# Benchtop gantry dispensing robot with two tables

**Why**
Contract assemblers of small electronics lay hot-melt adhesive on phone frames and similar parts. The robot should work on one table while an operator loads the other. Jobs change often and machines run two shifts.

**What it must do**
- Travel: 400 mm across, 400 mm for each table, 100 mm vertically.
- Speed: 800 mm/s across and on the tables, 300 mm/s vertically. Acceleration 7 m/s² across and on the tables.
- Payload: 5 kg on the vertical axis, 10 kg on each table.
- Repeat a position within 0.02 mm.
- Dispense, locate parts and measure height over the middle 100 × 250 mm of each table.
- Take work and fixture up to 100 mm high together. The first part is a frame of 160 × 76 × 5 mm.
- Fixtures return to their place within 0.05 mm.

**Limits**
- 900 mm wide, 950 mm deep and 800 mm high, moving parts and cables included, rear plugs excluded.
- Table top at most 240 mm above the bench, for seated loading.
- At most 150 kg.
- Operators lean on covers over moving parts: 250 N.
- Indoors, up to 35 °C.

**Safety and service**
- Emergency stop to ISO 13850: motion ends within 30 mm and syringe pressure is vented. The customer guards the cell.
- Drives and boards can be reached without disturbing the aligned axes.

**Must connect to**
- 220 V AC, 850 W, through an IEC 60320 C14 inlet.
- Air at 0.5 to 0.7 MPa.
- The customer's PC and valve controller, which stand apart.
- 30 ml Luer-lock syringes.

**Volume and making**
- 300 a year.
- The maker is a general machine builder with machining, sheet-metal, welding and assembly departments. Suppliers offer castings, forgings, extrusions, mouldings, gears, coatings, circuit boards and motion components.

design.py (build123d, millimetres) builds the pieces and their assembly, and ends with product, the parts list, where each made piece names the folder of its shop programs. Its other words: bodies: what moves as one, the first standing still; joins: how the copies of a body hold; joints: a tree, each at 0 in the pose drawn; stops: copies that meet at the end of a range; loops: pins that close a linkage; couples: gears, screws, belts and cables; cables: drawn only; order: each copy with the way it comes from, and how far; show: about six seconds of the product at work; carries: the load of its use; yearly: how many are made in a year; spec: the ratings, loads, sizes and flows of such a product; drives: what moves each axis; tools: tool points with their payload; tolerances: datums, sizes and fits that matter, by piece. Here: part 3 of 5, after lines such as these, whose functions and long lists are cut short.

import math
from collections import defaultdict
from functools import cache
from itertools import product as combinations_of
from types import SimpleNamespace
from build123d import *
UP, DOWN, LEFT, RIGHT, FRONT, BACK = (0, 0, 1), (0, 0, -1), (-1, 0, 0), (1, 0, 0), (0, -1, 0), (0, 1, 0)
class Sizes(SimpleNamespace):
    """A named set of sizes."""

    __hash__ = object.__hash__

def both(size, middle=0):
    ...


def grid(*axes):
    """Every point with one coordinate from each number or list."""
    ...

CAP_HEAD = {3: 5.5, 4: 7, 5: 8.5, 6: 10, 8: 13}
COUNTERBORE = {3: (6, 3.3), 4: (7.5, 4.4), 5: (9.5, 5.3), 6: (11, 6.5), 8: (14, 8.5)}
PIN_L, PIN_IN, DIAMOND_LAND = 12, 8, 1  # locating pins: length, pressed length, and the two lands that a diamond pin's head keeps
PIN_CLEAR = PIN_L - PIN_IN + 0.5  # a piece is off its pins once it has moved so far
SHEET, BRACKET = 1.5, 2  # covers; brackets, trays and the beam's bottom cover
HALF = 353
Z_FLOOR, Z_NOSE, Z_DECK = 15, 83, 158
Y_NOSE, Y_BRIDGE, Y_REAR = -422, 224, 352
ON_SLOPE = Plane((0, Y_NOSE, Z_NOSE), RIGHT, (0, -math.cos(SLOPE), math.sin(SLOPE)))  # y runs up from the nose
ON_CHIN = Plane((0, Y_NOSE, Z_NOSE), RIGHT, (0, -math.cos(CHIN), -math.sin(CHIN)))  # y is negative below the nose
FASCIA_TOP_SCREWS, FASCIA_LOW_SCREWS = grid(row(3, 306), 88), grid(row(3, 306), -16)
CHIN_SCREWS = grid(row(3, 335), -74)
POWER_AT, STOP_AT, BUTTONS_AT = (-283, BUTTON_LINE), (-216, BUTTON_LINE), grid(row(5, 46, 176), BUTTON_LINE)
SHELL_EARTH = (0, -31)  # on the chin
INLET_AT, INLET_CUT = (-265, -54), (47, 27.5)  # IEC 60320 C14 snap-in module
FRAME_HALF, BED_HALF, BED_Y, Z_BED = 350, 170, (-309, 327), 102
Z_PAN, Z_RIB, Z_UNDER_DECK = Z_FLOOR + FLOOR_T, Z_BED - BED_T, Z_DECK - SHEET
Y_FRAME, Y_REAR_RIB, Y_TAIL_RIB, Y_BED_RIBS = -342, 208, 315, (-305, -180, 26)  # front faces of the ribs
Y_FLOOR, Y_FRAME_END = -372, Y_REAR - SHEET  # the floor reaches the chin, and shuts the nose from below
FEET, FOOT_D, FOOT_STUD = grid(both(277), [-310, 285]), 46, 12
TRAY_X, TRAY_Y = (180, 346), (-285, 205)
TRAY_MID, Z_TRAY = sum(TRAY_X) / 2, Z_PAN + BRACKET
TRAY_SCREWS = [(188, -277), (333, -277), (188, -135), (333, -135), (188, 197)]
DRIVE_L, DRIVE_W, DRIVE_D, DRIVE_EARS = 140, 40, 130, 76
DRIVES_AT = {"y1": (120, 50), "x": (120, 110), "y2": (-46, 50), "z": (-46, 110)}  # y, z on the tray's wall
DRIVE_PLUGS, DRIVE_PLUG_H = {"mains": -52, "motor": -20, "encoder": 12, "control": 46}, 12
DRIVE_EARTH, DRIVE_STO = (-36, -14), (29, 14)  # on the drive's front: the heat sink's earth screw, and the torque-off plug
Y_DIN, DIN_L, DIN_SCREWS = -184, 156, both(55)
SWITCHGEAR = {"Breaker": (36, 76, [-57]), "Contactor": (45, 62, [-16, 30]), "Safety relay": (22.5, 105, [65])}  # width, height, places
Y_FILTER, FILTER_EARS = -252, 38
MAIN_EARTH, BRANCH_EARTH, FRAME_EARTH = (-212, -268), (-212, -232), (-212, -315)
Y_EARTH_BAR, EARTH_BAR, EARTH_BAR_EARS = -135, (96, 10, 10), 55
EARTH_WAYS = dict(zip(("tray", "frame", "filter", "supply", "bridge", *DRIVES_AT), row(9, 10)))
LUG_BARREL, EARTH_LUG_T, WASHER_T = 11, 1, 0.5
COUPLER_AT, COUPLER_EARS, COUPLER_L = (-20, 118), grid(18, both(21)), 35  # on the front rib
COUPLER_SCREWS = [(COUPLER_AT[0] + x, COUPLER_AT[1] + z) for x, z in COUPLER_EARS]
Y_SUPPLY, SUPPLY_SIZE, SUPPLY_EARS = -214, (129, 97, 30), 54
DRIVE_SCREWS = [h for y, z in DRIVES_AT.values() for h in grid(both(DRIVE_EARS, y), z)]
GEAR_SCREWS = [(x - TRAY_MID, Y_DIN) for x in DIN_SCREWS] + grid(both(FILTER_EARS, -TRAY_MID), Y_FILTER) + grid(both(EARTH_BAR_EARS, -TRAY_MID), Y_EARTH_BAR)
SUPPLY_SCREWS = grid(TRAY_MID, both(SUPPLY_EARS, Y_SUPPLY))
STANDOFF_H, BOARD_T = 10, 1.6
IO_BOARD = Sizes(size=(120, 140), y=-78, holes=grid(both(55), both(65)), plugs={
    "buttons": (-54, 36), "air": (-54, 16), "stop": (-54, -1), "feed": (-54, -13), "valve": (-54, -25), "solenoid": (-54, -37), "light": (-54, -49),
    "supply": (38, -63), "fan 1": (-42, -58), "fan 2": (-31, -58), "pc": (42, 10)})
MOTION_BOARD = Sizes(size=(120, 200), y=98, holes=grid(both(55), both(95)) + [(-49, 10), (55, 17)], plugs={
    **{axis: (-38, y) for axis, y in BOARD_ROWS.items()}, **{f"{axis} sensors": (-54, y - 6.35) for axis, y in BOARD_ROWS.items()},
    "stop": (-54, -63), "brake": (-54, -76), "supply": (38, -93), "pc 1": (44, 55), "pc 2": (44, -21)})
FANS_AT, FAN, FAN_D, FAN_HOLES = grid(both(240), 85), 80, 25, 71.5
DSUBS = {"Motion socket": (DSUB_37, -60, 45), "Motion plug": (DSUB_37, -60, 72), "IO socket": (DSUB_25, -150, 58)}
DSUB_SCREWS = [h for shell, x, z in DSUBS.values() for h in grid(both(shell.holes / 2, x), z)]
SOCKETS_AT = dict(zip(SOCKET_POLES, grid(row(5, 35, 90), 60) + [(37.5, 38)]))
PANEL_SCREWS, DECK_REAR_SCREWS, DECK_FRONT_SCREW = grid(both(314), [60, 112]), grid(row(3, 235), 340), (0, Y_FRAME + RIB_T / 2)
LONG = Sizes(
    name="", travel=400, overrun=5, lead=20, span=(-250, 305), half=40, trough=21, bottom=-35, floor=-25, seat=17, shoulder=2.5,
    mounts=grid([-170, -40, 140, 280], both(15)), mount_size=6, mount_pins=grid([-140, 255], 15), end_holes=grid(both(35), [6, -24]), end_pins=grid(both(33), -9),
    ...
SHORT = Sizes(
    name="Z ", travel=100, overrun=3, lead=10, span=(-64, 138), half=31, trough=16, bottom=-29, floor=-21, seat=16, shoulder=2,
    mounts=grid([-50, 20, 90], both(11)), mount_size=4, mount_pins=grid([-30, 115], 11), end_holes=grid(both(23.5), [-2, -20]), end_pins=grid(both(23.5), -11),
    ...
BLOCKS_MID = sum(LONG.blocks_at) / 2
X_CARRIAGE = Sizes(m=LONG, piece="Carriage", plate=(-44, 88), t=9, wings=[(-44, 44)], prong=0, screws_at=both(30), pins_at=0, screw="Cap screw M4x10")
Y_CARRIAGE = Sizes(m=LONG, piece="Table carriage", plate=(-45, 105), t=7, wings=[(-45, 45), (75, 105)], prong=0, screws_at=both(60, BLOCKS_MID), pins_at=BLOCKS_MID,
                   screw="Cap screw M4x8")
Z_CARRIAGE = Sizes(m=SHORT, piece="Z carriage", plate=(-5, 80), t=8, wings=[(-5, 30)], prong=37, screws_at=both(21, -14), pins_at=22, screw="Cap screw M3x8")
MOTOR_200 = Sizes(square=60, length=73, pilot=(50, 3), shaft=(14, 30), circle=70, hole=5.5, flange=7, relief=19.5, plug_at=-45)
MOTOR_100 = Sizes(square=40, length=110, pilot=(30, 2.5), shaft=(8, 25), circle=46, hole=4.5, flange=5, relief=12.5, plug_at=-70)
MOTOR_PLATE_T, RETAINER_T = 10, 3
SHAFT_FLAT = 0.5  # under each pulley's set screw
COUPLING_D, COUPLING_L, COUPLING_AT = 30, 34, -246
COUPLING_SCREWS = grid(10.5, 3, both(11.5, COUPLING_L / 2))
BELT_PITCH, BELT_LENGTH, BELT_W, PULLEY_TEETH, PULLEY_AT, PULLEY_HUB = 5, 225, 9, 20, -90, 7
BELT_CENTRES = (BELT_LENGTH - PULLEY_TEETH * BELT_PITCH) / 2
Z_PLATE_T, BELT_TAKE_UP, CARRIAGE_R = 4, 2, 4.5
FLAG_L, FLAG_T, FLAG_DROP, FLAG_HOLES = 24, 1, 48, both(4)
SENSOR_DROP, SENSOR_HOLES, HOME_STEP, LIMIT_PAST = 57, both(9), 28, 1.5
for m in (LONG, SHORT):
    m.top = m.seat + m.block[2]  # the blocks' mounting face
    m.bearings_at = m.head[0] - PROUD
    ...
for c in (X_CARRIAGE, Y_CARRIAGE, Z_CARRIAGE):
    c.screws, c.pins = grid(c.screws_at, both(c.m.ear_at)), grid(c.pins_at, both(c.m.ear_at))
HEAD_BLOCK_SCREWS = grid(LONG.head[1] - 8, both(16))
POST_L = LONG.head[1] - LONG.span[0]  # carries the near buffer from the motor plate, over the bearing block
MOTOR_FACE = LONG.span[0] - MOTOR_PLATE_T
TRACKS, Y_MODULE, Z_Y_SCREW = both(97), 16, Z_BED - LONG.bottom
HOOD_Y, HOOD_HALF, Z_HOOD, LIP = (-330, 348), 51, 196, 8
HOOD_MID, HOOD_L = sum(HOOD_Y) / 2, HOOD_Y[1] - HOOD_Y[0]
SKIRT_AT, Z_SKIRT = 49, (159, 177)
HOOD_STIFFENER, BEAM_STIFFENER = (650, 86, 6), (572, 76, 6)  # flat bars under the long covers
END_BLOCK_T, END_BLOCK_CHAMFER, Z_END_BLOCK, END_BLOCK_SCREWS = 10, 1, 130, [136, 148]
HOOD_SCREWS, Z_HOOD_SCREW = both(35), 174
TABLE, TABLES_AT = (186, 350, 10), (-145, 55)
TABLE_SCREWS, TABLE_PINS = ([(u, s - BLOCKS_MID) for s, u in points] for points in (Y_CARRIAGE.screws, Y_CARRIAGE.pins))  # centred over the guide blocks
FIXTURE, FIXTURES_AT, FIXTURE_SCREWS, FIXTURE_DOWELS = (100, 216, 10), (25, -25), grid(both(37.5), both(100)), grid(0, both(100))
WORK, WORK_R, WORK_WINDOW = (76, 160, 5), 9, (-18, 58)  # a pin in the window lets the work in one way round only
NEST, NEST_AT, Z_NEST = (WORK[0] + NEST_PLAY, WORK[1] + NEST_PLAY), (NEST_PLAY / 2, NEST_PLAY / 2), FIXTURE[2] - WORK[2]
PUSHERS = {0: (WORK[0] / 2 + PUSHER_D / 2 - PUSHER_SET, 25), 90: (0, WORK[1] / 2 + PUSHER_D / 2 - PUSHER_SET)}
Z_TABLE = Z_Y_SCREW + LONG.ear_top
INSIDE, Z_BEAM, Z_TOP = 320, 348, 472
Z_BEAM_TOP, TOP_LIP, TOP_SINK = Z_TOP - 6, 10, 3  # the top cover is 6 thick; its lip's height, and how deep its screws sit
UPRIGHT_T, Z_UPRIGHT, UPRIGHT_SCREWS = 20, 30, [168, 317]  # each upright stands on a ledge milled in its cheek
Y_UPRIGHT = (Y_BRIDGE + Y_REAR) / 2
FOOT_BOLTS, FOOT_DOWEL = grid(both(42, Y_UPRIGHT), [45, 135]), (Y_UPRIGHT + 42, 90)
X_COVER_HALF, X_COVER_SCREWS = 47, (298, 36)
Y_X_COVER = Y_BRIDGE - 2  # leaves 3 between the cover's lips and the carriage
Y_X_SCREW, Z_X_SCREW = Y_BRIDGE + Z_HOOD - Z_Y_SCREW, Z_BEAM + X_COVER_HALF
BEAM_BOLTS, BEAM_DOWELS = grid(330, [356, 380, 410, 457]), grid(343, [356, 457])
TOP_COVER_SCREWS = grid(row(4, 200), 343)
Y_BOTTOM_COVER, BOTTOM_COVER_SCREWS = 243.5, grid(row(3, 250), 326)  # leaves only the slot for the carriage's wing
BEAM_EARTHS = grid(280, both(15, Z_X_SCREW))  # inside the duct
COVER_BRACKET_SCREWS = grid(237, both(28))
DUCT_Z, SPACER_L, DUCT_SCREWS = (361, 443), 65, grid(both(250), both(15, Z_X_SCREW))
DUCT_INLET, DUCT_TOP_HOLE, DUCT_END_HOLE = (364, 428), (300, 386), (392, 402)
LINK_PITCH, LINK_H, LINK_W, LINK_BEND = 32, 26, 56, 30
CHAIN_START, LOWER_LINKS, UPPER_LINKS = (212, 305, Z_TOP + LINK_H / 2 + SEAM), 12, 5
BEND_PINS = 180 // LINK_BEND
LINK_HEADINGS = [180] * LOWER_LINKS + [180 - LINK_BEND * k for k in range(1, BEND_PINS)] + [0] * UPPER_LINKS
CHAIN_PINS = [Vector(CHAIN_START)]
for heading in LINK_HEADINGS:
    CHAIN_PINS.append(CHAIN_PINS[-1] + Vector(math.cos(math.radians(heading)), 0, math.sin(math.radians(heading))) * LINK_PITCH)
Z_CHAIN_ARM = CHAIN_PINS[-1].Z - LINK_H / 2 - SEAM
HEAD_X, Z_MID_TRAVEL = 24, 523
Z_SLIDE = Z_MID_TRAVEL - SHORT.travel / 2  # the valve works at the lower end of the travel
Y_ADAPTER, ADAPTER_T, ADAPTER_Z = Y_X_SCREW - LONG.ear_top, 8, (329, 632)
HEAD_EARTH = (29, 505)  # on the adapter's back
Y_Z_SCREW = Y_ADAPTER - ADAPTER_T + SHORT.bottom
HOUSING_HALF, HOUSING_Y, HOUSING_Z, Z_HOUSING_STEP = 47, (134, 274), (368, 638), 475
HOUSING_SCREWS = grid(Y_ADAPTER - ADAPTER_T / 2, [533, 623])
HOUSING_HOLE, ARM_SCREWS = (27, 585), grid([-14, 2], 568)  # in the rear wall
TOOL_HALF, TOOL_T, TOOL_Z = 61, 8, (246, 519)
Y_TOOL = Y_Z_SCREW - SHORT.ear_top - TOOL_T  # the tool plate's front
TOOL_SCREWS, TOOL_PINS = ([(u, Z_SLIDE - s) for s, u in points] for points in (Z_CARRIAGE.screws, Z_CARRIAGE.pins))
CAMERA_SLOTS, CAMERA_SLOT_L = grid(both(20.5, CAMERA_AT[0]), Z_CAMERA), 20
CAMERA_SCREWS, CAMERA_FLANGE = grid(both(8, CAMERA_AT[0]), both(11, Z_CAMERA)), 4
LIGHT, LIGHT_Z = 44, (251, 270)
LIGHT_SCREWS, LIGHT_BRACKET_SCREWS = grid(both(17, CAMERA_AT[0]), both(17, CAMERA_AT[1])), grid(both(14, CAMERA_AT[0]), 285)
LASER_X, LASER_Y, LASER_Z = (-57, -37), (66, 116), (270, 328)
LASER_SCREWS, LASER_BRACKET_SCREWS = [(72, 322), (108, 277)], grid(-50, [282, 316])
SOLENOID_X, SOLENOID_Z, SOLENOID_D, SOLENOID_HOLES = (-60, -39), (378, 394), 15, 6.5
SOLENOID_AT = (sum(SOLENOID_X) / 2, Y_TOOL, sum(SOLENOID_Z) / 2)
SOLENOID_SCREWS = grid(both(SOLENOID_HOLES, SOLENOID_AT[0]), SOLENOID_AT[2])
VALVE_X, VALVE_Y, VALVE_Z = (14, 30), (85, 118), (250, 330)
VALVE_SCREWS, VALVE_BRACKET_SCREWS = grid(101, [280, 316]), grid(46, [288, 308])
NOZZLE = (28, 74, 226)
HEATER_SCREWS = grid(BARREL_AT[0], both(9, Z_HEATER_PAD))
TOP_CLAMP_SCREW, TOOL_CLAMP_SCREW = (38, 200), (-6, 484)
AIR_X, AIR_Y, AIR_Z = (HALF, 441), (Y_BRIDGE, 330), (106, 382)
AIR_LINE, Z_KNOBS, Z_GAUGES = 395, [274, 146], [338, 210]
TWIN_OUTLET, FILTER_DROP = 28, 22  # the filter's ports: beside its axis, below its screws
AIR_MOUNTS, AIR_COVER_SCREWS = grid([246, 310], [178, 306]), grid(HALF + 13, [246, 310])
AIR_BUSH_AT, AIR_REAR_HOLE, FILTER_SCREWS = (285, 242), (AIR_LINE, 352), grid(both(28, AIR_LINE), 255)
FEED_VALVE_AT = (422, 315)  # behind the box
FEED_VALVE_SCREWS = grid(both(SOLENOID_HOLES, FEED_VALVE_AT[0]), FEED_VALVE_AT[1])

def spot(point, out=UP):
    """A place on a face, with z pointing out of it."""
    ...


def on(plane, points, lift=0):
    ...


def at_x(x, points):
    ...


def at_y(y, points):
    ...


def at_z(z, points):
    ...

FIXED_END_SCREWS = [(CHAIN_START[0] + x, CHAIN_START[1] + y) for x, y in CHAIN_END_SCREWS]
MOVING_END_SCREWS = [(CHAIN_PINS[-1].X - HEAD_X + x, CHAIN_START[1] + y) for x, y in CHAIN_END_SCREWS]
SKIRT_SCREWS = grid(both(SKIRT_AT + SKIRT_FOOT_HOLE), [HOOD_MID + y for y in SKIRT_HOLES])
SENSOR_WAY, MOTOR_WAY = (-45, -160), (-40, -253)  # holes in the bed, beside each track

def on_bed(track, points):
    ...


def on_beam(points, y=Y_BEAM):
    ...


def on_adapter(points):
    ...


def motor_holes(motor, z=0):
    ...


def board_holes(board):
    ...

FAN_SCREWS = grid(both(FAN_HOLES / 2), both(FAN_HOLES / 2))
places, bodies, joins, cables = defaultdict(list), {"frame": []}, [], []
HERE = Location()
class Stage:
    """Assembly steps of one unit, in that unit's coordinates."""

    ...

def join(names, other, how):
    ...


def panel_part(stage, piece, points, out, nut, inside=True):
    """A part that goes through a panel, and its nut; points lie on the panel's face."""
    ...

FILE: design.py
def clinched(stage, piece, size, points, out, way=UP, travel=60, at=HERE):
    """A sheet piece that gets its clinch nuts on the press before it is fitted."""
    unit = Stage(stage.frame * at, stage.body)
    sheet = unit.put(piece)
    join(unit.fit(f"Clinch nut M{size}", points, out, 8), sheet, "press")
    stage.mount(f"{sheet} with its nuts", unit, way, travel)
    return sheet


LUG_STACK = 2 * WASHER_T + EARTH_LUG_T


def earthed(stage, points, out, fastener="Button screw M4x8"):
    """At each point a lug between two toothed washers, under a screw or nut."""
    for piece, lift in (("Toothed washer", 0), ("Earth lug", WASHER_T), ("Toothed washer", WASHER_T + EARTH_LUG_T), (fastener, LUG_STACK)):
        stage.fit(piece, [Vector(p) + Vector(out) * lift for p in points], out, 12)


def diamond_pin(stage, holder, point, out, free):
    join(stage.put("Diamond pin", Location(Plane(Vector(point) - Vector(out) * PIN_IN, free, out)), out, 15), holder, "press")


def pinned(stage, holder, points, out):
    """A round pin that places the next piece, and a diamond pin that clocks it."""
    first, second = map(Vector, points)
    join(stage.fit("Dowel 6x12", [first - Vector(out) * PIN_IN], out, 15), holder, "press")
    diamond_pin(stage, holder, second, out, second - first)


def bearing(stage, kind, x, body, way, travel):
    at = spot((x, 0, 0), RIGHT)
    return stage.step([stage.copy(f"Bearing {kind} outer ring", at), stage.copy(f"Bearing {kind} inner ring", at, body)], way, travel)


def run_clear(stage, unit, blocks, pose, screws, shift):
    """Guide blocks that stand over the last step's screws are run along their rails for it."""
    if any(abs(pose + LONG.blocks_at[0] - s) < (LONG.block[0] + CAP_HEAD[6]) / 2 for s in screws):
        stage.steps[-1]["aside"] = {name: unit.way((shift, 0, 0)) for name in blocks}


def module(m, axis, frame, carrier, slide, pose):
    """A linear module as it leaves the bench; pose is the carriage's place from mid travel."""
    long, n, rotor, moved = m is LONG, m.name, f"{axis} screw", Pos(pose, 0, 0)

    def named(piece):
        return n + piece.lower() if n else piece

    spindle = Stage(frame, carrier)
    screw, nut = spindle.step([spindle.copy(named("Ball screw"), body=rotor), spindle.copy(named("Ball nut"), moved, slide)])
    housing = spindle.put(named("Nut housing"), moved, LEFT, pose + m.housing[1] - m.drive_end[1] + 5, slide)
    # Finger tight at first: the housing is later set flush with the guide blocks under a straight edge, and these are tightened through the tail block
    spindle.fit(f"Cap screw M{m.flange_size}x16", at_x(pose + m.housing[1] + m.flange[2], m.flange_holes), RIGHT, 20, slide)
    spindle.put(named("Bearing block"), way=LEFT, travel=55)
    if not long:
        near = spindle.fit("Bumper", [(m.head[1], 0, m.bumper_at)], RIGHT)[0]
    for k in (1, 0):
        bearing(spindle, "7001" if long else "708", m.bearings_at + k * m.bearing[2], rotor, LEFT, 50)
    spindle.fit(named("Lock nut"), [(m.bearings_at, 0, 0)], LEFT, body=rotor)
    spindle.put(named("Bearing retainer"), way=LEFT)
    spindle.fit("Cap screw M3x8", at_x(m.bearings_at - RETAINER_T, m.retainer_holes), LEFT)
    join(bearing(spindle, "6000" if long else "626", m.tail[0], rotor, RIGHT, 20)[1], screw, "press")  # a k5 journal, drawn at its nominal size
    join(spindle.fit(named("Circlip"), [(m.tail[0] + m.tail_bearing[2], 0, 0)], RIGHT, 10, rotor), screw, "snap")

    unit = Stage(frame, carrier)
    body = unit.put(named("Module body"))
    for x, out in zip(m.span, (LEFT, RIGHT)):
        pinned(unit, body, at_x(x, m.end_pins), out)
    unit.each(named("Guide rail"), [Pos(0, u, m.seat) for u in both(m.rail_at)])
    unit.fit("Cap screw M4x16" if long else "Cap screw M3x8", grid(m.rail_holes, both(m.rail_at), m.seat + m.rail[1] - m.rail_sink))
    unit.mount(f"{axis} spindle", spindle, path=None if long else [(-PIN_CLEAR, 0, 0), (0, 0, 100)])
    blocks = [unit.each(named("Guide block"), [Pos(pose + s, u, m.seat) for u in both(m.rail_at)], RIGHT, m.span[1] - pose - s + m.block[0], slide) for s in m.blocks_at]
    tail = Stage(frame, carrier)
    tail.put(named("Tail block"))
    far = tail.fit("Long bumper" if long else "Bumper", [(m.tail[0], 0, m.tail_bumper_at)], LEFT)[0]
    unit.mount(f"{axis} tail block", tail, RIGHT, 40)
    unit.fit("Cap screw M4x20" if long else "Cap screw M4x16", at_x(m.tail[1] - COUNTERBORE[4][1], m.end_holes), RIGHT)
    if long:
        unit.fit("Cap screw M5x12", at_z(m.bottom + COUNTERBORE[5][1], HEAD_BLOCK_SCREWS), DOWN)
        coupling = unit.put("Coupling", spot((COUPLING_AT, 0, 0), RIGHT), LEFT, body=rotor)
        end = Stage(frame, carrier)
        end.put("Motor plate")
        end.fit("Buffer post", [(m.span[0], 0, m.bumper_at)], RIGHT)
        near = end.fit("Long bumper", [(m.span[0] + POST_L, 0, m.bumper_at)], RIGHT)[0]
        unit.mount(f"{axis} motor plate", end, LEFT, 110)
        unit.fit("Cap screw M4x20", at_x(MOTOR_FACE, m.end_holes), LEFT)
        motor_at = Pos(MOTOR_FACE, 0, 0)
        motor = unit.step([unit.copy("Servo motor", motor_at), unit.copy("Servo motor shaft", motor_at, rotor)], LEFT)
        unit.fit("Cap screw M5x16", at_x(MOTOR_FACE - MOTOR_200.flange, motor_holes(MOTOR_200)), LEFT, 90)
        unit.fit("Cap screw M3x8", [(COUPLING_AT + z, x, y) for x, y, z in COUPLING_SCREWS], body=rotor)
        run_clear(unit, unit, blocks[0] + blocks[1], pose, [COUPLING_AT + z for *_, z in COUPLING_SCREWS], 20)
        join([screw, motor[1]], coupling, "clamp")
    else:
        face, motor_at = m.head[0] - Z_PLATE_T, Pos(m.head[0], 0, -BELT_CENTRES) * Rot(0, 180, 0)
        end = Stage(frame, carrier)
        end.put("Z motor plate")
        motor = end.step([end.copy("Z servo motor", motor_at), end.copy("Z servo motor shaft", motor_at, "z rotor")], RIGHT)
        end.fit("Cap screw M4x10", at_x(m.head[0] + MOTOR_100.flange, motor_holes(MOTOR_100, -BELT_CENTRES)), RIGHT)
        unit.mount("z motor", end, LEFT, 150)
        # The belt is laid round both pulleys on the bench, and the three go on together; then the motor plate is drawn back with 70 N and screwed down
        pulleys, loop = (("Screw pulley", 0, m.drive_end[0], rotor), ("Motor pulley", -BELT_CENTRES, MOTOR_100.shaft[0], "z rotor")), Stage(frame, carrier)
        loop.step([loop.copy(piece, spot((PULLEY_AT, 0, z), LEFT), turns) for piece, z, _, turns in pulleys])
        loop.steps.append({"put": [loop.copy("Timing belt", Pos(PULLEY_AT - PULLEY_HUB - 1.5 - BELT_W / 2, 0, 0))], "in_place": "wound"})
        unit.mount("z belt", loop, LEFT, 30)
        for _, z, bore, turns in pulleys:
            unit.fit("Set screw", [(PULLEY_AT - PULLEY_HUB / 2, bore / 2 - SHAFT_FLAT + 6, z)], BACK, 8, turns)
        unit.fit("Cap screw M4x30", at_x(face, m.end_holes), LEFT, 60)
    unit.each("Slot sensor", [Pos(s, m.half, m.sensor_z) for s in m.sensors_at], BACK)
    unit.fit("Cap screw M3x8", [(s + d, m.half + 3, m.sensor_z) for s, d in grid(m.sensors_at, SENSOR_HOLES)], BACK)
    return Sizes(m=m, axis=axis, unit=unit, carrier=carrier, slide=slide, pose=pose, screw=screw, nut=nut, motor=motor, motor_at=motor_at, housing=housing, blocks=blocks,
                 bumpers=(near, far))


def mount_module(stage, a):
    m, out = a.m, a.unit.way(UP)
    stage.mount(f"{a.axis} module", a.unit, out, 160)
    stage.fit("Cap screw M6x16", [a.unit.point(s, u, m.floor - COUNTERBORE[6][1]) for s, u in m.mounts], out, 100, a.carrier)
    run_clear(stage, a.unit, a.blocks[0], a.pose, [s for s, _ in m.mounts], -20)


def mount_carriage(a, c):
    m, out, unit = a.m, a.unit.way(UP), Stage(a.unit.frame * Pos(a.pose, 0, 0), a.slide)
    a.carriage = unit.put(c.piece)
    pinned(unit, a.carriage, at_z(m.ear_top, c.pins), UP)
    unit.put("Sensor flag", Pos(m.flag_at, m.plate_half, m.flag_z), BACK)
    unit.fit("Button screw M3x6", [(m.flag_at + d, m.plate_half + FLAG_T, m.flag_z) for d in FLAG_HOLES], BACK)
    line.mount(f"{a.axis} carriage", unit, out)
    for piece, holes, sink in ((c.screw, m.block_screws, m.block_sink), ("Cap screw M4x10", m.neck_holes, COUNTERBORE[4][1])):
        line.fit(piece, [unit.point(s, u, m.top + c.t - sink) for s, u in holes], out, body=a.slide)


line = Stage()

# Frame: MIG welded and stress relieved at 600 C; then the bed's seats and the cheeks are milled and their pin holes reamed
floor = line.put("Floor plate")
join(line.fit("Foot boss", at_z(Z_PAN, FEET)), floor, "weld")
cheeks = [line.put("Left cheek"), line.put("Right cheek")]
front_rib, rear_rib = line.put("Front rib", Pos(0, Y_FRAME, 0)), line.put("Rear rib", Pos(0, Y_REAR_RIB, 0), UP, 150)
bed_ribs = line.each("Bed rib", [Pos(0, y, 0) for y in Y_BED_RIBS])
tail_rib = line.put("Tail rib", Pos(0, Y_TAIL_RIB, 0), UP, 150)
join([*cheeks, front_rib, rear_rib, tail_rib, *bed_ribs], floor, "weld")
join(cheeks, rear_rib, "weld")
join(cheeks, tail_rib, "weld")  # on its front face, away from the threads for the uprights
join(line.each("Nose lug", [Pos(x, 0, 0) for x, _ in CHIN_SCREWS], FRONT), front_rib, "weld")
bed = line.put("Bed plate", travel=80)
join([rear_rib, tail_rib, *bed_ribs], bed, "weld")
for k, at in enumerate(FEET, 1):  # each is locked from outside, by a nut under the floor
    foot = Stage(Pos(*at, 0))
    foot.put("Levelling foot")
    foot.put("Foot nut", spot((0, 0, Z_FLOOR), DOWN))
    line.mount(f"foot {k}", foot, DOWN, 40)

# Mains and drives on the left tray, 24 V and boards on the right one
tray = Stage()
drive_tray = tray.put("Drive tray")
join(tray.fit("Clinch nut M4", at_x(-TRAY_X[1], DRIVE_SCREWS), LEFT) + tray.fit("Clinch nut M4", at_z(Z_PAN, GEAR_SCREWS), DOWN), drive_tray, "press")
join(tray.each("Earth stud", [Pos(*at, Z_PAN) for at in (MAIN_EARTH, BRANCH_EARTH)], DOWN, 20), drive_tray, "press")
earthed(tray, at_z(Z_TRAY, [MAIN_EARTH, BRANCH_EARTH]), UP, "Nut M4")
DRIVE_WALL = BRACKET - TRAY_X[1]
tray.each("Servo drive", [Pos(DRIVE_WALL, y, z) for y, z in DRIVES_AT.values()], RIGHT, 170)
tray.fit("Button screw M4x8", at_x(DRIVE_WALL + 3, DRIVE_SCREWS), RIGHT, 170)
din_rail = tray.put("DIN rail", Pos(-TRAY_MID, Y_DIN, Z_TRAY))
tray.put("Mains filter", Pos(-TRAY_MID, Y_FILTER, Z_TRAY))
tray.put("Earth bar", Pos(-TRAY_MID, Y_EARTH_BAR, Z_TRAY))
tray.fit("Button screw M4x6", at_z(Z_TRAY + 1, GEAR_SCREWS))
for kind, (_, _, along) in SWITCHGEAR.items():
    join(tray.each(kind, [Pos(x - TRAY_MID, Y_DIN, Z_TRAY) for x in along], UP, 120), din_rail, "snap")
line.mount("drive tray", tray, UP, 150)
tray = Stage()
board_tray = tray.put("Board tray")
BOARD_POSTS = board_holes(IO_BOARD) + board_holes(MOTION_BOARD)
join(tray.each("Standoff", [Pos(x, y, Z_PAN) for x, y in BOARD_POSTS], DOWN), board_tray, "press")
join(tray.fit("Clinch nut M4", at_z(Z_PAN, SUPPLY_SCREWS), DOWN), board_tray, "press")
tray.put("Power supply", Pos(TRAY_MID, Y_SUPPLY, Z_TRAY))
tray.fit("Button screw M4x6", at_z(Z_TRAY + 1, SUPPLY_SCREWS))
tray.put("IO board", Pos(TRAY_MID, IO_BOARD.y, Z_PAN + STANDOFF_H))
tray.put("Motion board", Pos(TRAY_MID, MOTION_BOARD.y, Z_PAN + STANDOFF_H))
Z_BOARD = Z_PAN + STANDOFF_H + BOARD_T
tray.fit("Button screw M3x6", at_z(Z_BOARD, BOARD_POSTS))
line.mount("board tray", tray, UP, 150)
line.fit("Button screw M4x6", [(side * x, y, Z_TRAY) for side in both(1) for x, y in TRAY_SCREWS])
earthed(line, at_z(Z_PAN, [FRAME_EARTH]), UP)
COUPLER = spot(at_y(Y_FRAME, [COUPLER_AT])[0], FRONT)
coupler = line.put("Mains coupler socket", COUPLER, FRONT)
line.fit("Button screw M4x8", at_y(Y_FRAME - 2, COUPLER_SCREWS), FRONT)

# Y modules with their motors at the front, their skirts and carriages
y_axes = [module(LONG, f"y{k}", Location(Plane((x, Y_MODULE, Z_Y_SCREW), BACK, UP)), "frame", f"table {k}", y - Y_MODULE - BLOCKS_MID)
          for k, x, y in zip((1, 2), TRACKS, TABLES_AT)]
for a, track in zip(y_axes, TRACKS):
    pinned(line, bed, on_bed(track, LONG.mount_pins), UP)
    mount_module(line, a)
    hood, ends = Stage(Pos(track, HOOD_MID, 0)), both((HOOD_L - END_BLOCK_T) / 2)
    hood.put("Hood skirt", Pos(SKIRT_AT, 0, 0))
    hood.each("Hood end block", [Pos(0, y, 0) for y in ends], LEFT)
    hood.put("Hood skirt", Rot(0, 0, 180) * Pos(SKIRT_AT, 0, 0), LEFT)
    for side in both(1):
        hood.fit("Button screw M4x8", grid(side * (SKIRT_AT + SHEET), ends, END_BLOCK_SCREWS), (side, 0, 0))
    line.mount(f"{a.axis} skirts", hood)
    line.fit("Button screw M4x8", [(track + x, y, Z_BED + SHEET) for x, y in SKIRT_SCREWS])

for a in y_axes:
    mount_carriage(a, Y_CARRIAGE)

# Bridge
BOLT_SEAT = INSIDE + UPRIGHT_T - COUNTERBORE[8][1]
x_axis = module(LONG, "x", Location(Plane((0, Y_X_SCREW, Z_X_SCREW), RIGHT, FRONT)), "frame", "x carriage", HEAD_X)
girder = Stage()
beam = girder.put("Beam")
for side, holder in zip(both(1), cheeks):
    pinned(girder, beam, at_x(side * INSIDE, BEAM_DOWELS), (side, 0, 0))
    diamond_pin(line, holder, (side * INSIDE, *FOOT_DOWEL), (side, 0, 0), UP)
pinned(girder, beam, on_beam(LONG.mount_pins), FRONT)
mount_module(girder, x_axis)
earthed(girder, at_y(Y_REAR, BEAM_EARTHS), BACK)
for side, piece in zip(both(1), ("Left upright", "Right upright")):
    out = (side, 0, 0)
    line.put(piece, way=out)
    line.fit("Cap screw M8x25", at_x(side * BOLT_SEAT, FOOT_BOLTS), out, 40)
    if side < 0:
        line.mount("beam", girder, RIGHT, 40)
    line.fit("Cap screw M8x25", at_x(side * BOLT_SEAT, BEAM_BOLTS), out, 40)
for side, turn in zip(both(1), (180, 0)):
    nuts = grid(X_COVER_SCREWS[0], Y_X_COVER + SHEET + BRACKET, both(X_COVER_SCREWS[1]))
    clinched(line, "Cover bracket", 4, nuts, BACK, FRONT, at=Pos(0, 0, Z_X_SCREW) * Rot(0, turn, 0))
    line.fit("Button screw M4x8", [(side * (INSIDE - BRACKET), y, Z_X_SCREW + z) for y, z in COVER_BRACKET_SCREWS], (-side, 0, 0))
mount_carriage(x_axis, X_CARRIAGE)
line.put("Beam bottom cover", way=DOWN)
line.fit("Button screw M4x8", at_z(Z_BEAM - BRACKET, BOTTOM_COVER_SCREWS), DOWN)
cover = Stage()
sheet = cover.put("Beam front cover")
join(cover.fit("Beam cover stiffener", [(0, Y_X_COVER + SHEET, Z_X_SCREW)], BACK), sheet, "weld")
line.mount("beam front cover", cover, FRONT)
line.fit("Button screw M4x6", grid(both(X_COVER_SCREWS[0]), Y_X_COVER, both(X_COVER_SCREWS[1], Z_X_SCREW)), FRONT)
line.put("Beam top cover")
line.fit("Cap screw M4x10", at_z(Z_TOP - TOP_SINK, TOP_COVER_SCREWS))
line.put("Left upright cover", way=LEFT)
cover = Stage()
right_cover = cover.put("Right upright cover")
join(cover.fit("Clinch nut M4", at_x(HALF - SHEET, AIR_MOUNTS), LEFT), right_cover, "press")
line.mount("right upright cover", cover, RIGHT)
for y, out in ((Y_BRIDGE, FRONT), (Y_REAR, BACK)):
    line.fit("Button screw M4x8", grid(both(INSIDE + UPRIGHT_T / 2), y, UPRIGHT_SCREWS), out)

for a, track in zip(y_axes, TRACKS):
    cover = Stage(Pos(track, 0, 0))
    sheet = cover.put("Hood cover")
    join(cover.put("Hood stiffener", Pos(0, HOOD_MID, Z_HOOD - SHEET - HOOD_STIFFENER[2]) * Rot(0, 0, 90), DOWN), sheet, "weld")
    line.mount(f"{a.axis} cover", cover, UP, 60)
    line.fit("Button screw M4x8", [(track + x, HOOD_Y[0] - SHEET, Z_HOOD_SCREW) for x in HOOD_SCREWS], FRONT)
    line.fit("Button screw M4x8", [(track + x, HOOD_Y[1] - END_BLOCK_T / 2, Z_HOOD) for x in HOOD_SCREWS])

# Tables, fixtures and the work
for a, track, y, shift in zip(y_axes, TRACKS, TABLES_AT, FIXTURES_AT):
    top = Z_TABLE + TABLE[2]
    a.table = line.put("Table", Pos(track, y, Z_TABLE), body=a.slide)
    line.fit("Cap screw M5x12", [(track + u, y + v, top - COUNTERBORE[5][1]) for u, v in TABLE_SCREWS], body=a.slide)
    jig = Stage(Pos(track, y + shift, top), a.slide)
    fixture = jig.put("Fixture")
    pinned(jig, fixture, at_z(0, FIXTURE_DOWELS), DOWN)
    join(jig.fit("Dowel 6x10", at_z(0, [WORK_WINDOW])) + jig.each("Side plunger", [Pos(*at, 0) * Rot(0, 0, turn) for turn, at in PUSHERS.items()]), fixture, "press")
    line.mount(f"{a.axis} fixture", jig, UP, 40)
    line.fit("Cap screw M5x12", [jig.point(*at, FIXTURE[2] - COUNTERBORE[5][1]) for at in FIXTURE_SCREWS], body=a.slide)
    join(line.put("Workpiece", jig.frame * Pos(0, 0, Z_NEST), body=a.slide), fixture, "rests")

# Rear panel, shell and fascia. The shell is wired on the bench, and its one lead is plugged in through the hand hole once it is home.
# With the fascia's buttons and that lead unplugged, it slides off the drives and boards with tables and bridge in place
panel = Stage()
rear_panel = panel.put("Rear panel")
join(panel.fit("Clinch nut M4", at_z(Z_UNDER_DECK - SHEET, DECK_REAR_SCREWS), DOWN), rear_panel, "press")
panel.fit("Fan", at_y(Y_FRAME_END, FANS_AT), FRONT)
panel.fit("Fan filter guard", at_y(Y_REAR, FANS_AT), BACK)
panel.fit("Cap screw M4x10", [(x + a, Y_REAR + 3, z + b) for x, z in FANS_AT for a, b in FAN_SCREWS], BACK)
for piece, (_, x, z) in DSUBS.items():
    panel.fit(piece, [(x, Y_REAR, z)], BACK)
panel.fit("Button screw M3x6", at_y(Y_REAR + 1, DSUB_SCREWS), BACK)
panel.each("Nut M3", [spot(at, FRONT) * Rot(0, 0, 90) for at in at_y(Y_FRAME_END, DSUB_SCREWS)], FRONT, 30)
for name, at in SOCKETS_AT.items():
    panel_part(panel, f"{name.capitalize()} socket", at_y(Y_REAR, [at]), BACK, "Panel nut M16")
line.mount("rear panel", panel, BACK)
line.fit("Button screw M4x8", at_y(Y_REAR, PANEL_SCREWS), BACK)
skin = Stage()
shell = skin.put("Shell")
for face, holes in ((ON_SLOPE, FASCIA_TOP_SCREWS), (ON_CHIN, FASCIA_LOW_SCREWS)):
    join(skin.fit("Clinch nut M4", on(face, holes, -SHEET), -face.z_dir, 8), shell, "press")
join(skin.fit("Mains inlet", on(ON_CHIN, [INLET_AT]), ON_CHIN.z_dir), shell, "snap")
skin.fit("Button screw M4x8", on(ON_CHIN, [SHELL_EARTH]), ON_CHIN.z_dir)
earthed(skin, on(ON_CHIN, [SHELL_EARTH], -SHEET), -ON_CHIN.z_dir, "Nut M4")
line.mount("shell", skin, FRONT, 780)
line.fit("Button screw M4x8", at_z(Z_DECK, DECK_REAR_SCREWS + [DECK_FRONT_SCREW]))
line.fit("Button screw M4x8", on(ON_CHIN, CHIN_SCREWS), ON_CHIN.z_dir)
line.steps.append({"put": [line.copy("Mains coupler plug", COUPLER)], "path": [[-15, 0, 0], [0, -100, 0]]})
join(line.steps[-1]["put"], coupler, "snap")
fascia = Stage()
fascia.put("Fascia")
panel_part(fascia, "Push button", on(ON_SLOPE, BUTTONS_AT, SHEET), ON_SLOPE.z_dir, "Panel nut M19")
fascia.fit("Stop collar", on(ON_SLOPE, [STOP_AT], SHEET), ON_SLOPE.z_dir)
panel_part(fascia, "Emergency stop button", on(ON_SLOPE, [STOP_AT], SHEET), ON_SLOPE.z_dir, "Panel nut M22")
at = spot(on(ON_SLOPE, [POWER_AT], SHEET)[0], ON_SLOPE.z_dir)
fascia.step([fascia.copy("Power switch", at), fascia.copy("On key", at), fascia.copy("Off key", at * Rot(0, 0, 180)), fascia.copy("Pilot lens", at)], ON_SLOPE.z_dir)
fascia.fit("Panel nut M22", on(ON_SLOPE, [POWER_AT]), -ON_SLOPE.z_dir, 42)
line.mount("fascia", fascia, ON_SLOPE.z_dir)
for face, holes in ((ON_SLOPE, FASCIA_TOP_SCREWS), (ON_CHIN, FASCIA_LOW_SCREWS)):
    line.fit("Button screw M4x8", on(face, holes, SHEET), face.z_dir)

# Z unit
HEAD = Pos(HEAD_X, 0, 0)
head = Stage(HEAD, "x carriage")
head.steps = line.steps
plate = Stage(HEAD, "x carriage")
pinned(plate, plate.put("Z adapter"), on_adapter(SHORT.mount_pins), FRONT)
earthed(plate, at_y(Y_ADAPTER, [HEAD_EARTH]), BACK)
line.mount("z adapter", plate, FRONT)
head.fit("Cap screw M5x12", on_beam(X_CARRIAGE.screws, Y_ADAPTER - ADAPTER_T + COUNTERBORE[5][1]), FRONT)
z_axis = module(SHORT, "z", Location(Plane((HEAD_X, Y_Z_SCREW, Z_MID_TRAVEL), DOWN, FRONT)), "x carriage", "z slide", Z_MID_TRAVEL - Z_SLIDE)
line.mount("z module", z_axis.unit, path=[(0, -PIN_CLEAR, 0), (0, 0, 270)])
head.fit("Cap screw M4x10", [(u, Y_Z_SCREW - SHORT.floor + COUNTERBORE[4][1], Z_MID_TRAVEL - s) for s, u in SHORT.mounts], FRONT, 80)
mount_carriage(z_axis, Z_CARRIAGE)
case = Stage(HEAD, "x carriage")  # TIG welded at the corners and ground flush
front = case.put("Z housing front")
join(case.fit("Clinch nut M3", at_z(HOUSING_Z[1] - SHEET, [TOP_CLAMP_SCREW]), DOWN), front, "press")
left = clinched(case, "Z housing left", 4, at_y(HOUSING_Y[1] - SHEET, ARM_SCREWS), FRONT, LEFT, 110)
right = case.put("Z housing right", way=RIGHT)
join([left, right], front, "weld")
join(left, right, "weld")
join(case.fit("Split grommet", at_y(HOUSING_Y[1], [HOUSING_HOLE]), BACK), left, "snap")
clinched(case, "Chain arm", 3, at_z(Z_CHAIN_ARM - BRACKET, MOVING_END_SCREWS), DOWN, BACK)
case.fit("Button screw M4x6", at_y(HOUSING_Y[1] + BRACKET, ARM_SCREWS), BACK, 70)
case.put("Cable clamp", Pos(*TOP_CLAMP_SCREW, HOUSING_Z[1]))
case.fit("Button screw M3x6", at_z(HOUSING_Z[1] + 2, [TOP_CLAMP_SCREW]))
line.mount("z housing", case, UP, 280)
for side in both(1):
    head.fit("Button screw M3x6", at_x(side * HOUSING_HALF, HOUSING_SCREWS), (side, 0, 0))

# Tool plate
tools = Stage(HEAD, "z slide")
tools.put("Tool plate")
light = Stage(HEAD, "z slide")
light.put("Light bracket")
light.put("Ring light")
light.fit("Cap screw M3x8", at_z(LIGHT_Z[0] - BRACKET, LIGHT_SCREWS), DOWN)
tools.mount("light", light, FRONT)
clinched(tools, "Laser bracket", 3, at_x(LASER_X[1] + BRACKET, LASER_SCREWS), RIGHT, FRONT)
tools.fit("Button screw M4x8", at_y(Y_TOOL - BRACKET, LIGHT_BRACKET_SCREWS + LASER_BRACKET_SCREWS), FRONT, 70)
tools.put("Laser height sensor", way=LEFT)
tools.fit("Cap screw M3x20", at_x(LASER_X[0] + 4, LASER_SCREWS), LEFT)
tools.step([tools.copy("Solenoid valve"), tools.copy("Solenoid coil")], FRONT)
tools.fit("Cap screw M3x20", at_y(Y_TOOL - SOLENOID_D, SOLENOID_SCREWS), FRONT)
eye = Stage(HEAD, "z slide")
eye.put("Camera bracket")
eye.put("Camera", way=FRONT)
eye.fit("Cap screw M3x20", at_y(Y_TOOL - 4.5, CAMERA_SCREWS), BACK)
eye.put("Lens", way=DOWN)
tools.mount("camera", eye, FRONT)
tools.fit("Cap screw M4x10", at_y(Y_TOOL - CAMERA_FLANGE, CAMERA_SLOTS), FRONT, 70)
valve = Stage(HEAD, "z slide")
valve.put("Valve bracket")
VALVE_PARTS = ("Valve actuator", "Nozzle block", "Feed block", "Syringe heater", "Heater plug", "Syringe", "Heater cap", "Air adapter", "Air coupler")
valve.step([valve.copy(piece) for piece in VALVE_PARTS], LEFT)
valve.fit("Cap screw M4x20", at_x(VALVE_X[0] + 4, VALVE_SCREWS), LEFT)
tools.mount("valve", valve, FRONT)
tools.fit("Cap screw M5x12", at_y(Y_TOOL + TOOL_T - COUNTERBORE[5][1], VALVE_BRACKET_SCREWS), BACK)
tools.put("Heater bracket", way=RIGHT)
tools.fit("Cap screw M4x50", at_y(Y_TOOL + TOOL_T - COUNTERBORE[4][1], HEATER_SCREWS), BACK, 60)
tools.put("Cable clamp", spot(at_y(Y_TOOL, [TOOL_CLAMP_SCREW])[0], FRONT) * Rot(0, 0, 180), FRONT)
tools.fit("Button screw M3x6", at_y(Y_TOOL - 2, [TOOL_CLAMP_SCREW]), FRONT)
line.mount("tool plate", tools, FRONT)
head.fit("Cap screw M5x16", at_y(Y_TOOL, TOOL_SCREWS), FRONT, body="z slide")

STILL_LINKS = LOWER_LINKS - 4
link_bodies = ["frame" if k < STILL_LINKS else f"chain link {k + 1}" for k in range(len(LINK_HEADINGS))]
last = line.put("Chain fixed end", Pos(CHAIN_PINS[0]))
line.fit("Cap screw M3x8", at_z(Z_TOP + 3, FIXED_END_SCREWS))
line.put("Chain moving end", Pos(CHAIN_PINS[-1]), body="x carriage")
head.fit("Cap screw M3x8", at_z(Z_CHAIN_ARM + 3, MOVING_END_SCREWS))
for pin, heading, body in zip(CHAIN_PINS, LINK_HEADINGS, link_bodies):
    link = line.copy("Chain link", Pos(pin) * Rot(0, -heading, 0), body)
    line.steps.append({"put": [link], "in_place": "opened"})
    if body == "frame":
        join(link, last, "linked")
    last = link

# Cable duct and air box
line.fit("Duct spacer", at_y(Y_REAR, DUCT_SCREWS), BACK)
duct = Stage()
tub = duct.put("Cable duct")
join(duct.fit("Wide grommet", at_z(DUCT_Z[1], [DUCT_TOP_HOLE])) + duct.fit("Grommet", at_x(HALF, [DUCT_END_HOLE]), RIGHT), tub, "snap")
line.mount("cable duct", duct, BACK)
line.fit("Button screw M4x8", at_y(Y_REAR + SPACER_L + SHEET, DUCT_SCREWS), BACK)
air = Stage()
chassis = air.put("Air chassis")
join(air.fit("Clinch nut M4", at_y(AIR_Y[1] - SHEET, FILTER_SCREWS), FRONT), chassis, "press")
join(air.fit("Clinch nut M3", at_y(AIR_Y[1] - SHEET, FEED_VALVE_SCREWS), FRONT), chassis, "press")
for z, out in ((AIR_Z[0] + 2 * SHEET, UP), (AIR_Z[1] - 2 * SHEET, DOWN)):
    join(air.fit("Clinch nut M3", at_z(z, AIR_COVER_SCREWS), out), chassis, "press")
join(air.fit("Grommet", at_y(AIR_Y[1], [AIR_REAR_HOLE]), BACK), chassis, "snap")
panel_part(air, "Air regulator", grid(AIR_LINE, AIR_Y[0] + SHEET, Z_KNOBS), FRONT, "Panel nut M28", inside=False)
join(air.fit("Pressure switch", grid(AIR_LINE, AIR_Y[0] + SHEET, Z_GAUGES), FRONT, 45), chassis, "snap")
air.put("Filter regulator", Pos(AIR_LINE, AIR_Y[1], FILTER_SCREWS[0][1] - FILTER_DROP), BACK)
air.fit("Button screw M4x8", at_y(AIR_Y[1] + BRACKET, FILTER_SCREWS), BACK, 60)
at = Pos(*at_y(AIR_Y[1], [FEED_VALVE_AT])[0]) * Rot(0, 0, 180) * Pos(-Vector(SOLENOID_AT))
air.step([air.copy("Solenoid valve", at), air.copy("Solenoid coil", at)], BACK)
air.fit("Cap screw M3x20", at_y(AIR_Y[1] + SOLENOID_D, FEED_VALVE_SCREWS), BACK)
line.mount("air box", air, RIGHT)
line.fit("Button screw M4x8", at_x(HALF + SHEET, AIR_MOUNTS), RIGHT, 100)
join(line.fit("Cable bush", at_x(HALF + SHEET, [AIR_BUSH_AT]), RIGHT, 100), right_cover, "snap")
line.put("Air box cover", way=FRONT, travel=140)
for z, out in ((AIR_Z[0], DOWN), (AIR_Z[1], UP)):
    line.fit("Button screw M3x6", at_z(z, AIR_COVER_SCREWS), out)

# ======== Axes
# At the lower end of Z's travel the nozzle jets from 4 mm above work and fixture; the limit switch trips at 2.5 and the buffer is met at 1
AXES = [x_axis, *y_axes, z_axis]
SCREW_EFFICIENCY = 0.9
joints, couples, drives, stops = [], [], [], []
for a, way in zip(AXES, (RIGHT, BACK, BACK, UP)):
    m, at, sense = a.m, list(a.unit.point(a.pose + a.m.housing[1], 0, 0)), Vector(a.unit.way(RIGHT)).dot(Vector(way))
    ends = [sense * s for s in both(m.travel / 2 + m.overrun, -a.pose)]  # from buffer to buffer: the working travel and its overrun
    joints += [{"name": a.axis, "type": "slide", "on": a.carrier, "moves": a.slide, "at": at, "axis": way, "range": sorted(ends)},
               {"name": f"{a.axis} screw", "type": "hinge", "on": a.carrier, "moves": f"{a.axis} screw", "at": list(a.unit.point(m.head[0] + m.bearing[2], 0, 0)), "axis": way}]
    couples.append({"follows": f"{a.axis} screw", "drive": a.axis, "ratio": -360 / m.lead, "between": [a.screw, a.nut], "unit": True})
    for s, bumper, struck in zip(ends, a.bumpers, (a.housing, a.housing if m is LONG else a.carriage)):
        stops.append({"joint": a.axis, "at": s, "between": [struck, bumper]})
    (rated, peak), thrust = ((0.64, 1.9) if m is LONG else (0.32, 0.95)), 1000 * math.tau / m.lead * SCREW_EFFICIENCY  # N m at the motor; N for each N m
    drives.append({"joint": a.axis, "by": a.motor, "rated": int(rated * thrust), "peak": int(peak * thrust), "speed": 800 if m is LONG else 300, "brake": m is SHORT})
joints.append({"name": "z rotor", "type": "hinge", "on": "x carriage", "moves": "z rotor", "at": list(z_axis.unit.point(*z_axis.motor_at.position)), "axis": UP})
couples.append({"follows": "z rotor", "drive": "z screw", "between": ["Motor pulley-1", "Screw pulley-1"], "belt": "Timing belt-1"})


def pin_angle(k, x=0):
    """How far the chain is bent at pin k when the head has moved by x: the loop rolls at half its speed."""
    into = k + 1 - LOWER_LINKS + x / (2 * LINK_PITCH)
    return LINK_BEND * max(0, min(1, into, BEND_PINS + 1 - into))


ROLLING, PIN_PLAY = range(STILL_LINKS, len(LINK_HEADINGS)), 0.3
joints += [{"name": f"chain pin {k}", "type": "hinge", "on": link_bodies[k - 1], "moves": link_bodies[k], "at": list(CHAIN_PINS[k]), "axis": BACK, "limp": True,
            "range": [-PIN_PLAY - pin_angle(k), LINK_BEND + PIN_PLAY - pin_angle(k)]} for k in ROLLING]

show, now = [], {a.axis: 0 for a in AXES}


def move(seconds, **goal):
    start, end = dict(now), now | goal
    run, step = end["x"] - start["x"], 2 * LINK_PITCH
    shares = sorted(t for k in range(-4, 5) if run and 0 < (t := (k * step - start["x"]) / run) < 1) + [1]
    for before, share in zip([0] + shares, shares):
        now.update({axis: round(start[axis] + share * (end[axis] - start[axis]), 3) for axis in now})
        chain = {f"chain pin {k}": round(pin_angle(k, now["x"]) - pin_angle(k), 3) for k in ROLLING[1:-1]}
        show.append({"move": now | chain, "seconds": round(seconds * (share - before), 3), "steady": len(shares) > 1})


def bead(k):
    """The corners of the path on one table, as axis values."""
    x, y = TRACKS[k] - HEAD_X - NOZZLE[0], NOZZLE[1] - TABLES_AT[k] - FIXTURES_AT[k]
    return [{"x": x + a * (WORK[0] / 2 - 5), f"y{k + 1}": y + b * (WORK[1] / 2 - 5)} for a, b in ((-1, -1), (1, -1), (1, 1), (-1, 1), (-1, -1))]


move(0.5, z=40)
move(0.4, z=0, **bead(1)[0])
for k, corner in enumerate(bead(1)[1:], 1):
    move(0.5, y1=bead(0)[0]["y1"] * k / 4, **corner)
move(0.4, z=70)
move(0.9, y2=-200, **bead(0)[0])
move(0.4, z=0)
for corner in bead(0)[1:]:
    move(0.5, **corner)
move(0.4, z=70)
move(0.9, x=0, y1=0, y2=0)
move(0.4, z=0)


# ======== Cables and hoses
def lead(d, finish, *runs):
    """A cable along corners, rounded to 3.5 diameters; each run is (body, corner, corner, ...)."""
    through = []
    for body, *corners in runs:
        points = [Vector(c) for c in corners]
        ways, lengths = zip(*(((b - a).normalized(), (b - a).length) for a, b in zip(points, points[1:])))
        marks = [(points[0], ways[0])]
        for k in range(1, len(ways)):
            room = min(lengths[k - 1] * (0.48 if k > 1 else 0.9), lengths[k] * (0.48 if k < len(ways) - 1 else 0.9))
            setback = min(3.5 * d * math.tan(math.radians(ways[k - 1].get_angle(ways[k])) / 2) + 1, room)
            marks += [(points[k] - ways[k - 1] * setback, ways[k - 1]), (points[k] + ways[k] * setback, ways[k])]
        through += [[body, [round(v, 2) for v in at], [round(v, 3) for v in way]] for at, way in [*marks, (points[-1], ways[-1])]]
    cables.append({"d": d, "finish": finish, "through": through})


def from_board(board, plug, height):
    x, y = board.plugs[plug]
    return [(TRAY_MID + x, board.y + y, z) for z in (Z_BOARD, height)]


def across(path, x):
    return path + [(x, *path[-1][1:])]


def from_drive(axis, plug, lane, height):
    """Out of a drive's plug, under the bed's edge and across to a lane."""
    (y, z), x = DRIVES_AT[axis], DRIVE_WALL + DRIVE_D + DRIVE_PLUG_H
    y += DRIVE_PLUGS[plug]
    if z < Z_RIB:
        return [(x, y, z), (lane, y, z)]
    return [(x, y, z), (x + 16, y, z), (x + 32, y, height), (lane, y, height)]


def terminal(kind, side, copy=0, shift=0):
    """Down into a terminal of the switchgear, from above."""
    _, height, along = SWITCHGEAR[kind]
    return [(along[copy] + shift - TRAY_MID, Y_DIN + 30 * side, Z_TRAY + z) for z in (max(height + 8, 84), height - 21)]


def motor_plug(a, k):
    motor = MOTOR_200 if a.m is LONG else MOTOR_100
    return a.unit.point(*(a.motor_at * Pos(motor.plug_at + (-9 if a is x_axis else 9), motor.square / 2 + 7, both(7)[k])).position)


def sensor_lead(a, k, shift=0):
    return a.unit.point(a.m.sensors_at[k] + shift, a.m.half + 3, a.m.sensor_z + 5.8)


def to_lug(at, height):
    return [(at[0] + LUG_BARREL, at[1], z) for z in (height, Z_PAN + 4)]


def from_bar(way, height):
    return [(EARTH_WAYS[way] - TRAY_MID, Y_EARTH_BAR, z) for z in (Z_TRAY + 3, height)]


def behind_lug(at, y, reach=14):
    """Into the barrel of a lug on a face that looks back."""
    return [(at[0] + LUG_BARREL, y + 4 + lift, at[1]) for lift in (reach, 0)]


def to_rear(x, z, depth):
    return [(x, Y_REAR - depth - 45, z), (x, Y_REAR - depth, z)]


POWER, SIGNAL, MAINS, EARTH, HOSE = "orange rubber", "black rubber", "#8d8f93 plastic", "#9cb82e rubber", "#c9cbd0 plastic"

# Mains, stop circuit and 24 V
inlet = on(ON_CHIN, [INLET_AT], -26) + on(ON_CHIN, [INLET_AT], -36)
X_PLUG, X_SOCKET = both(COUPLER_L, COUPLER_AT[0])
Y_COUPLER, (Z_LIVE, Z_EARTH) = Y_FRAME - 8, both(6, COUPLER_AT[1])
inlet_earth = [p + Vector(12, 0, 0) for p in inlet]
lead(6, MAINS, ("frame", *inlet, (-235, -356, 82), (-170, -372, 62), (-110, Y_COUPLER, Z_LIVE), (X_PLUG, Y_COUPLER, Z_LIVE)))
lead(3, EARTH, ("frame", *inlet_earth, (-230, -350, 92), (-175, -382, 60), (-115, Y_COUPLER, Z_EARTH), (X_PLUG, Y_COUPLER, Z_EARTH)))
lead(3, EARTH, ("frame", *inlet_earth, (-170, -356, 50), *(on(ON_CHIN, [(SHELL_EARTH[0] + LUG_BARREL, SHELL_EARTH[1])], -lift)[0] for lift in (24, 5.5))))
lead(6, MAINS, ("frame", (X_SOCKET, Y_COUPLER, Z_LIVE), (45, Y_COUPLER - 8, Z_LIVE), (45, Y_COUPLER - 14, 52), (45, -320, 52), (-TRAY_MID, -320, 52), (-TRAY_MID, Y_FILTER - 20, 42)))
lead(3, EARTH, ("frame", (X_SOCKET, Y_COUPLER, Z_EARTH), (55, Y_COUPLER, Z_EARTH), (55, Y_COUPLER, 68), (55, -326, 68), (-185, -326, 68), *to_lug(MAIN_EARTH, 68)))
for way, at, height, lane in (("tray", BRANCH_EARTH, 66, -181), ("frame", FRAME_EARTH, 62, -177)):
    lead(3, EARTH, ("frame", *across(from_bar(way, height), lane), (lane, at[1], height), *to_lug(at, height)))
lead(3, EARTH, ("frame", *across(from_bar("filter", 58), -181), (-181, Y_FILTER, 38), (31 - TRAY_MID, Y_FILTER, 38)))
lead(3, EARTH, ("frame", *across(from_bar("supply", 54), -172), (-172, -230, 54), (170, -230, 54), (TRAY_MID - 52, -230, 44)))
X_DRIVE_FRONT = DRIVE_WALL + DRIVE_D + DRIVE_PLUG_H / 2
for k, (axis, (y, z)) in enumerate(DRIVES_AT.items()):
    (y_earth, z_earth), (y_sto, z_sto), lane = (y + DRIVE_EARTH[0], z + DRIVE_EARTH[1]), (y + DRIVE_STO[0], z + DRIVE_STO[1]), -184 - 4 * k
    lead(3, EARTH, ("frame", *across(from_bar(axis, 50 - 2 * k), lane), (lane, -108, 36), (lane, y_earth, 36), *[(lane, y_earth, z_earth)] * (z > Z_RIB), (X_DRIVE_FRONT, y_earth, z_earth)))
    start = terminal("Safety relay", 1, 0, 5)[1]
    lead(3, SIGNAL, ("frame", start, (*start[:2], 142), (start[0], y_sto, 142), (start[0], y_sto, z_sto), (X_DRIVE_FRONT, y_sto, z_sto)))
lead(5, MAINS, ("frame", (-280, Y_FILTER, Z_TRAY + 30), (-280, Y_FILTER, 106), *terminal("Breaker", -1)))
lead(5, MAINS, ("frame", *terminal("Breaker", 1)[::-1], *terminal("Contactor", 1, 0, 5)))
lead(5, MAINS, ("frame", *terminal("Contactor", -1, 0, -5)[::-1], *terminal("Contactor", -1, 1, -5)))
for k, (y, z) in enumerate(DRIVES_AT.values()):
    start, x, y = terminal("Contactor", 1, 1, 10 * k - 15)[1], DRIVE_WALL + DRIVE_D + DRIVE_PLUG_H, y + DRIVE_PLUGS["mains"]
    lead(4.5, MAINS, ("frame", start, (*start[:2], 146), (start[0], y, 146), (x + 20, y, 146), (x + 20, y, z), (x, y, z)))
    start = terminal("Breaker", 1, 0, 10)[1]
    lead(4, MAINS, ("frame", start, (*start[:2], 151), (start[0], y - 8, 151), (x + 20, y - 8, 151), (x + 20, y - 8, z), (x, y - 8, z)))
lead(5, MAINS, ("frame", terminal("Breaker", 1, 0, -10)[1], (-330, -154, 142), (-290, -235, 142), (-192, -290, 142), (-192, -290, 44), (150, -245, 44), (TRAY_MID - 52, -245, 44)))
for k in (0, 1):
    x, y, z = terminal("Contactor", -1, k, -15)[1]
    lead(3, SIGNAL, ("frame", *terminal("Safety relay", -1, 0, -5)[::-1], (x, y, 135), (x, y, z)))
SUPPLY_OUT = TRAY_MID - 57
lead(4, SIGNAL, ("frame", (SUPPLY_OUT, -215, Z_TRAY + 16), (SUPPLY_OUT, -215, 75), (-168, -215, 75), (-180, -195, 100), (-180, -185, 135), *terminal("Safety relay", 1, 0, 5)))
lead(3, SIGNAL, ("frame", *across(from_board(IO_BOARD, "buttons", 84), -176), (-176, -125, 84), (-176, -125, 135), *terminal("Safety relay", 1, 0, -5)))
for board, y in ((IO_BOARD, -104), (MOTION_BOARD, 50)):
    lead(3, SIGNAL, ("frame", *from_board(board, "stop", 81), (175, y, 81), (-176, y, 81), (-176, y, 135), (-176, -135, 135), *terminal("Safety relay", 1, 0, -5)))
for board, y in ((IO_BOARD, -200), (MOTION_BOARD, -185)):
    lead(4, SIGNAL, ("frame", (SUPPLY_OUT, y, Z_TRAY + 16), (SUPPLY_OUT, y, 80), *from_board(board, "supply", 80)[::-1]))
for at in (POWER_AT, STOP_AT):
    lead(4, SIGNAL, ("frame", *on(ON_SLOPE, [at], SHEET - 38), *on(ON_SLOPE, [at], -48), (at[0], -315, 88), (-193, -260, 135), *terminal("Safety relay", -1, 0, 5)))
for k, at in enumerate(BUTTONS_AT):
    x, z = (min(at[0], 120), 68) if at[0] < 150 else (at[0], 88)
    lead(3, SIGNAL, ("frame", *on(ON_SLOPE, [at], SHEET - 34), (x, -352, z), (x, -310, z), (182 + 3 * k, -270, 68), (182 + 3 * k, -52, 68), *from_board(IO_BOARD, "buttons", 68)[::-1]))
lead(3, SIGNAL, ("frame", *from_board(IO_BOARD, "fan 1", 95), (215, 240, 95), *to_rear(FANS_AT[1][0] - 36, 110, FAN_D + SHEET)))
lead(3, SIGNAL, ("frame", *from_board(IO_BOARD, "fan 2", 86), (225, 236, 86), (-204, 236, 86), *to_rear(FANS_AT[0][0] + 36, 110, FAN_D + SHEET)))

# Control lines: flat cables to the PC's sockets, and one lead to each drive
for (board, plug), (_, x, z), height in zip(((MOTION_BOARD, "pc 1"), (MOTION_BOARD, "pc 2"), (IO_BOARD, "pc")), DSUBS.values(), (56, 64, 72)):
    lead(1, MAINS, ("frame", *from_board(board, plug, height), (265, 195, height), (265, 250, z), (x, 250, z), (x, Y_REAR - 10, z)))
for k, axis in enumerate(DRIVES_AT):
    lane = 80 + 8 * k
    lead(7, MAINS, ("frame", *from_drive(axis, "control", lane, 70), *across(from_board(MOTION_BOARD, axis, 66), lane if axis in ("y2", "z") else 150)[::-1]))
lead(4, SIGNAL, ("frame", *across(from_board(IO_BOARD, "valve", 52), 238), (238, 240, 52), *to_rear(*SOCKETS_AT["trigger"], 16)))
lead(4, SIGNAL, ("frame", *across(to_rear(*SOCKETS_AT["guard"], 16)[::-1], -60), (-60, 42, 38), (-176, 42, 38), (-176, 42, 135), (-176, -135, 135), *terminal("Safety relay", 1, 0, -5)))

# Y and X motors and sensors
for k, (plug, d, finish) in enumerate((("motor", 6, POWER), ("encoder", 5, SIGNAL))):
    for a in y_axes:
        x, y, z = motor_plug(a, k)
        drop = y + 19 + 8 * k
        lead(d, finish, ("frame", *from_drive(a.axis, plug, x + 8 * k, 50), (x + 8 * k, drop, 50), (x, drop, z), (x, y, z)))
    x, y, z = motor_plug(x_axis, k)
    gap = -(INSIDE + UPRIGHT_T + HALF - SHEET) / 2
    lead(d, finish, ("frame", *from_drive("x", plug, -110 - 8 * k, 66), (-110 - 8 * k, y, 66), (gap, y, 70), (gap, y, z), (x, y, z)))
for a in AXES:
    for k in (0, 1):
        lead(3, SIGNAL, (a.carrier, sensor_lead(a, k, 3.5), sensor_lead(a, k + 1, -3.5)))
for a, lane in zip(y_axes, (120, 130)):
    x, y, z = sensor_lead(a, 0, -3.5)
    lead(4, SIGNAL, ("frame", *across(from_board(MOTION_BOARD, f"{a.axis} sensors", 58), lane), (lane, SENSOR_WAY[1], 58), (x, SENSOR_WAY[1], 58), (x, SENSOR_WAY[1], z), (x, y, z)))
x, y, z = sensor_lead(x_axis, 0, -3.5)
lead(4, SIGNAL, ("frame", *across(from_board(MOTION_BOARD, "x sensors", 64), 120), (120, 302, 64), (gap, 302, 70), (gap, 302, z + 5), (gap + 60, y, z + 5), (gap + 90, y, z), (x, y, z)))

# Head: up the right upright, through the duct and the chain
Y_CHAIN, Z_LOW_RUN, Z_HIGH_RUN, X_GAP = CHAIN_START[1], CHAIN_START[2], CHAIN_PINS[-1].Z, -gap


def up_the_upright(k, x):
    """Cable k of ten, from the base's rear bay at x into the duct; they lie side by side."""
    lane = (k - 4.5) * 5.6
    y, z = Y_UPRIGHT + lane, sum(DUCT_INLET) / 2 - lane
    return [(x, y, 70), (X_GAP, y, 70), (X_GAP, y, z), (X_GAP, DUCT_TOP_HOLE[1] + 7 * (k % 3 - 1), z)]
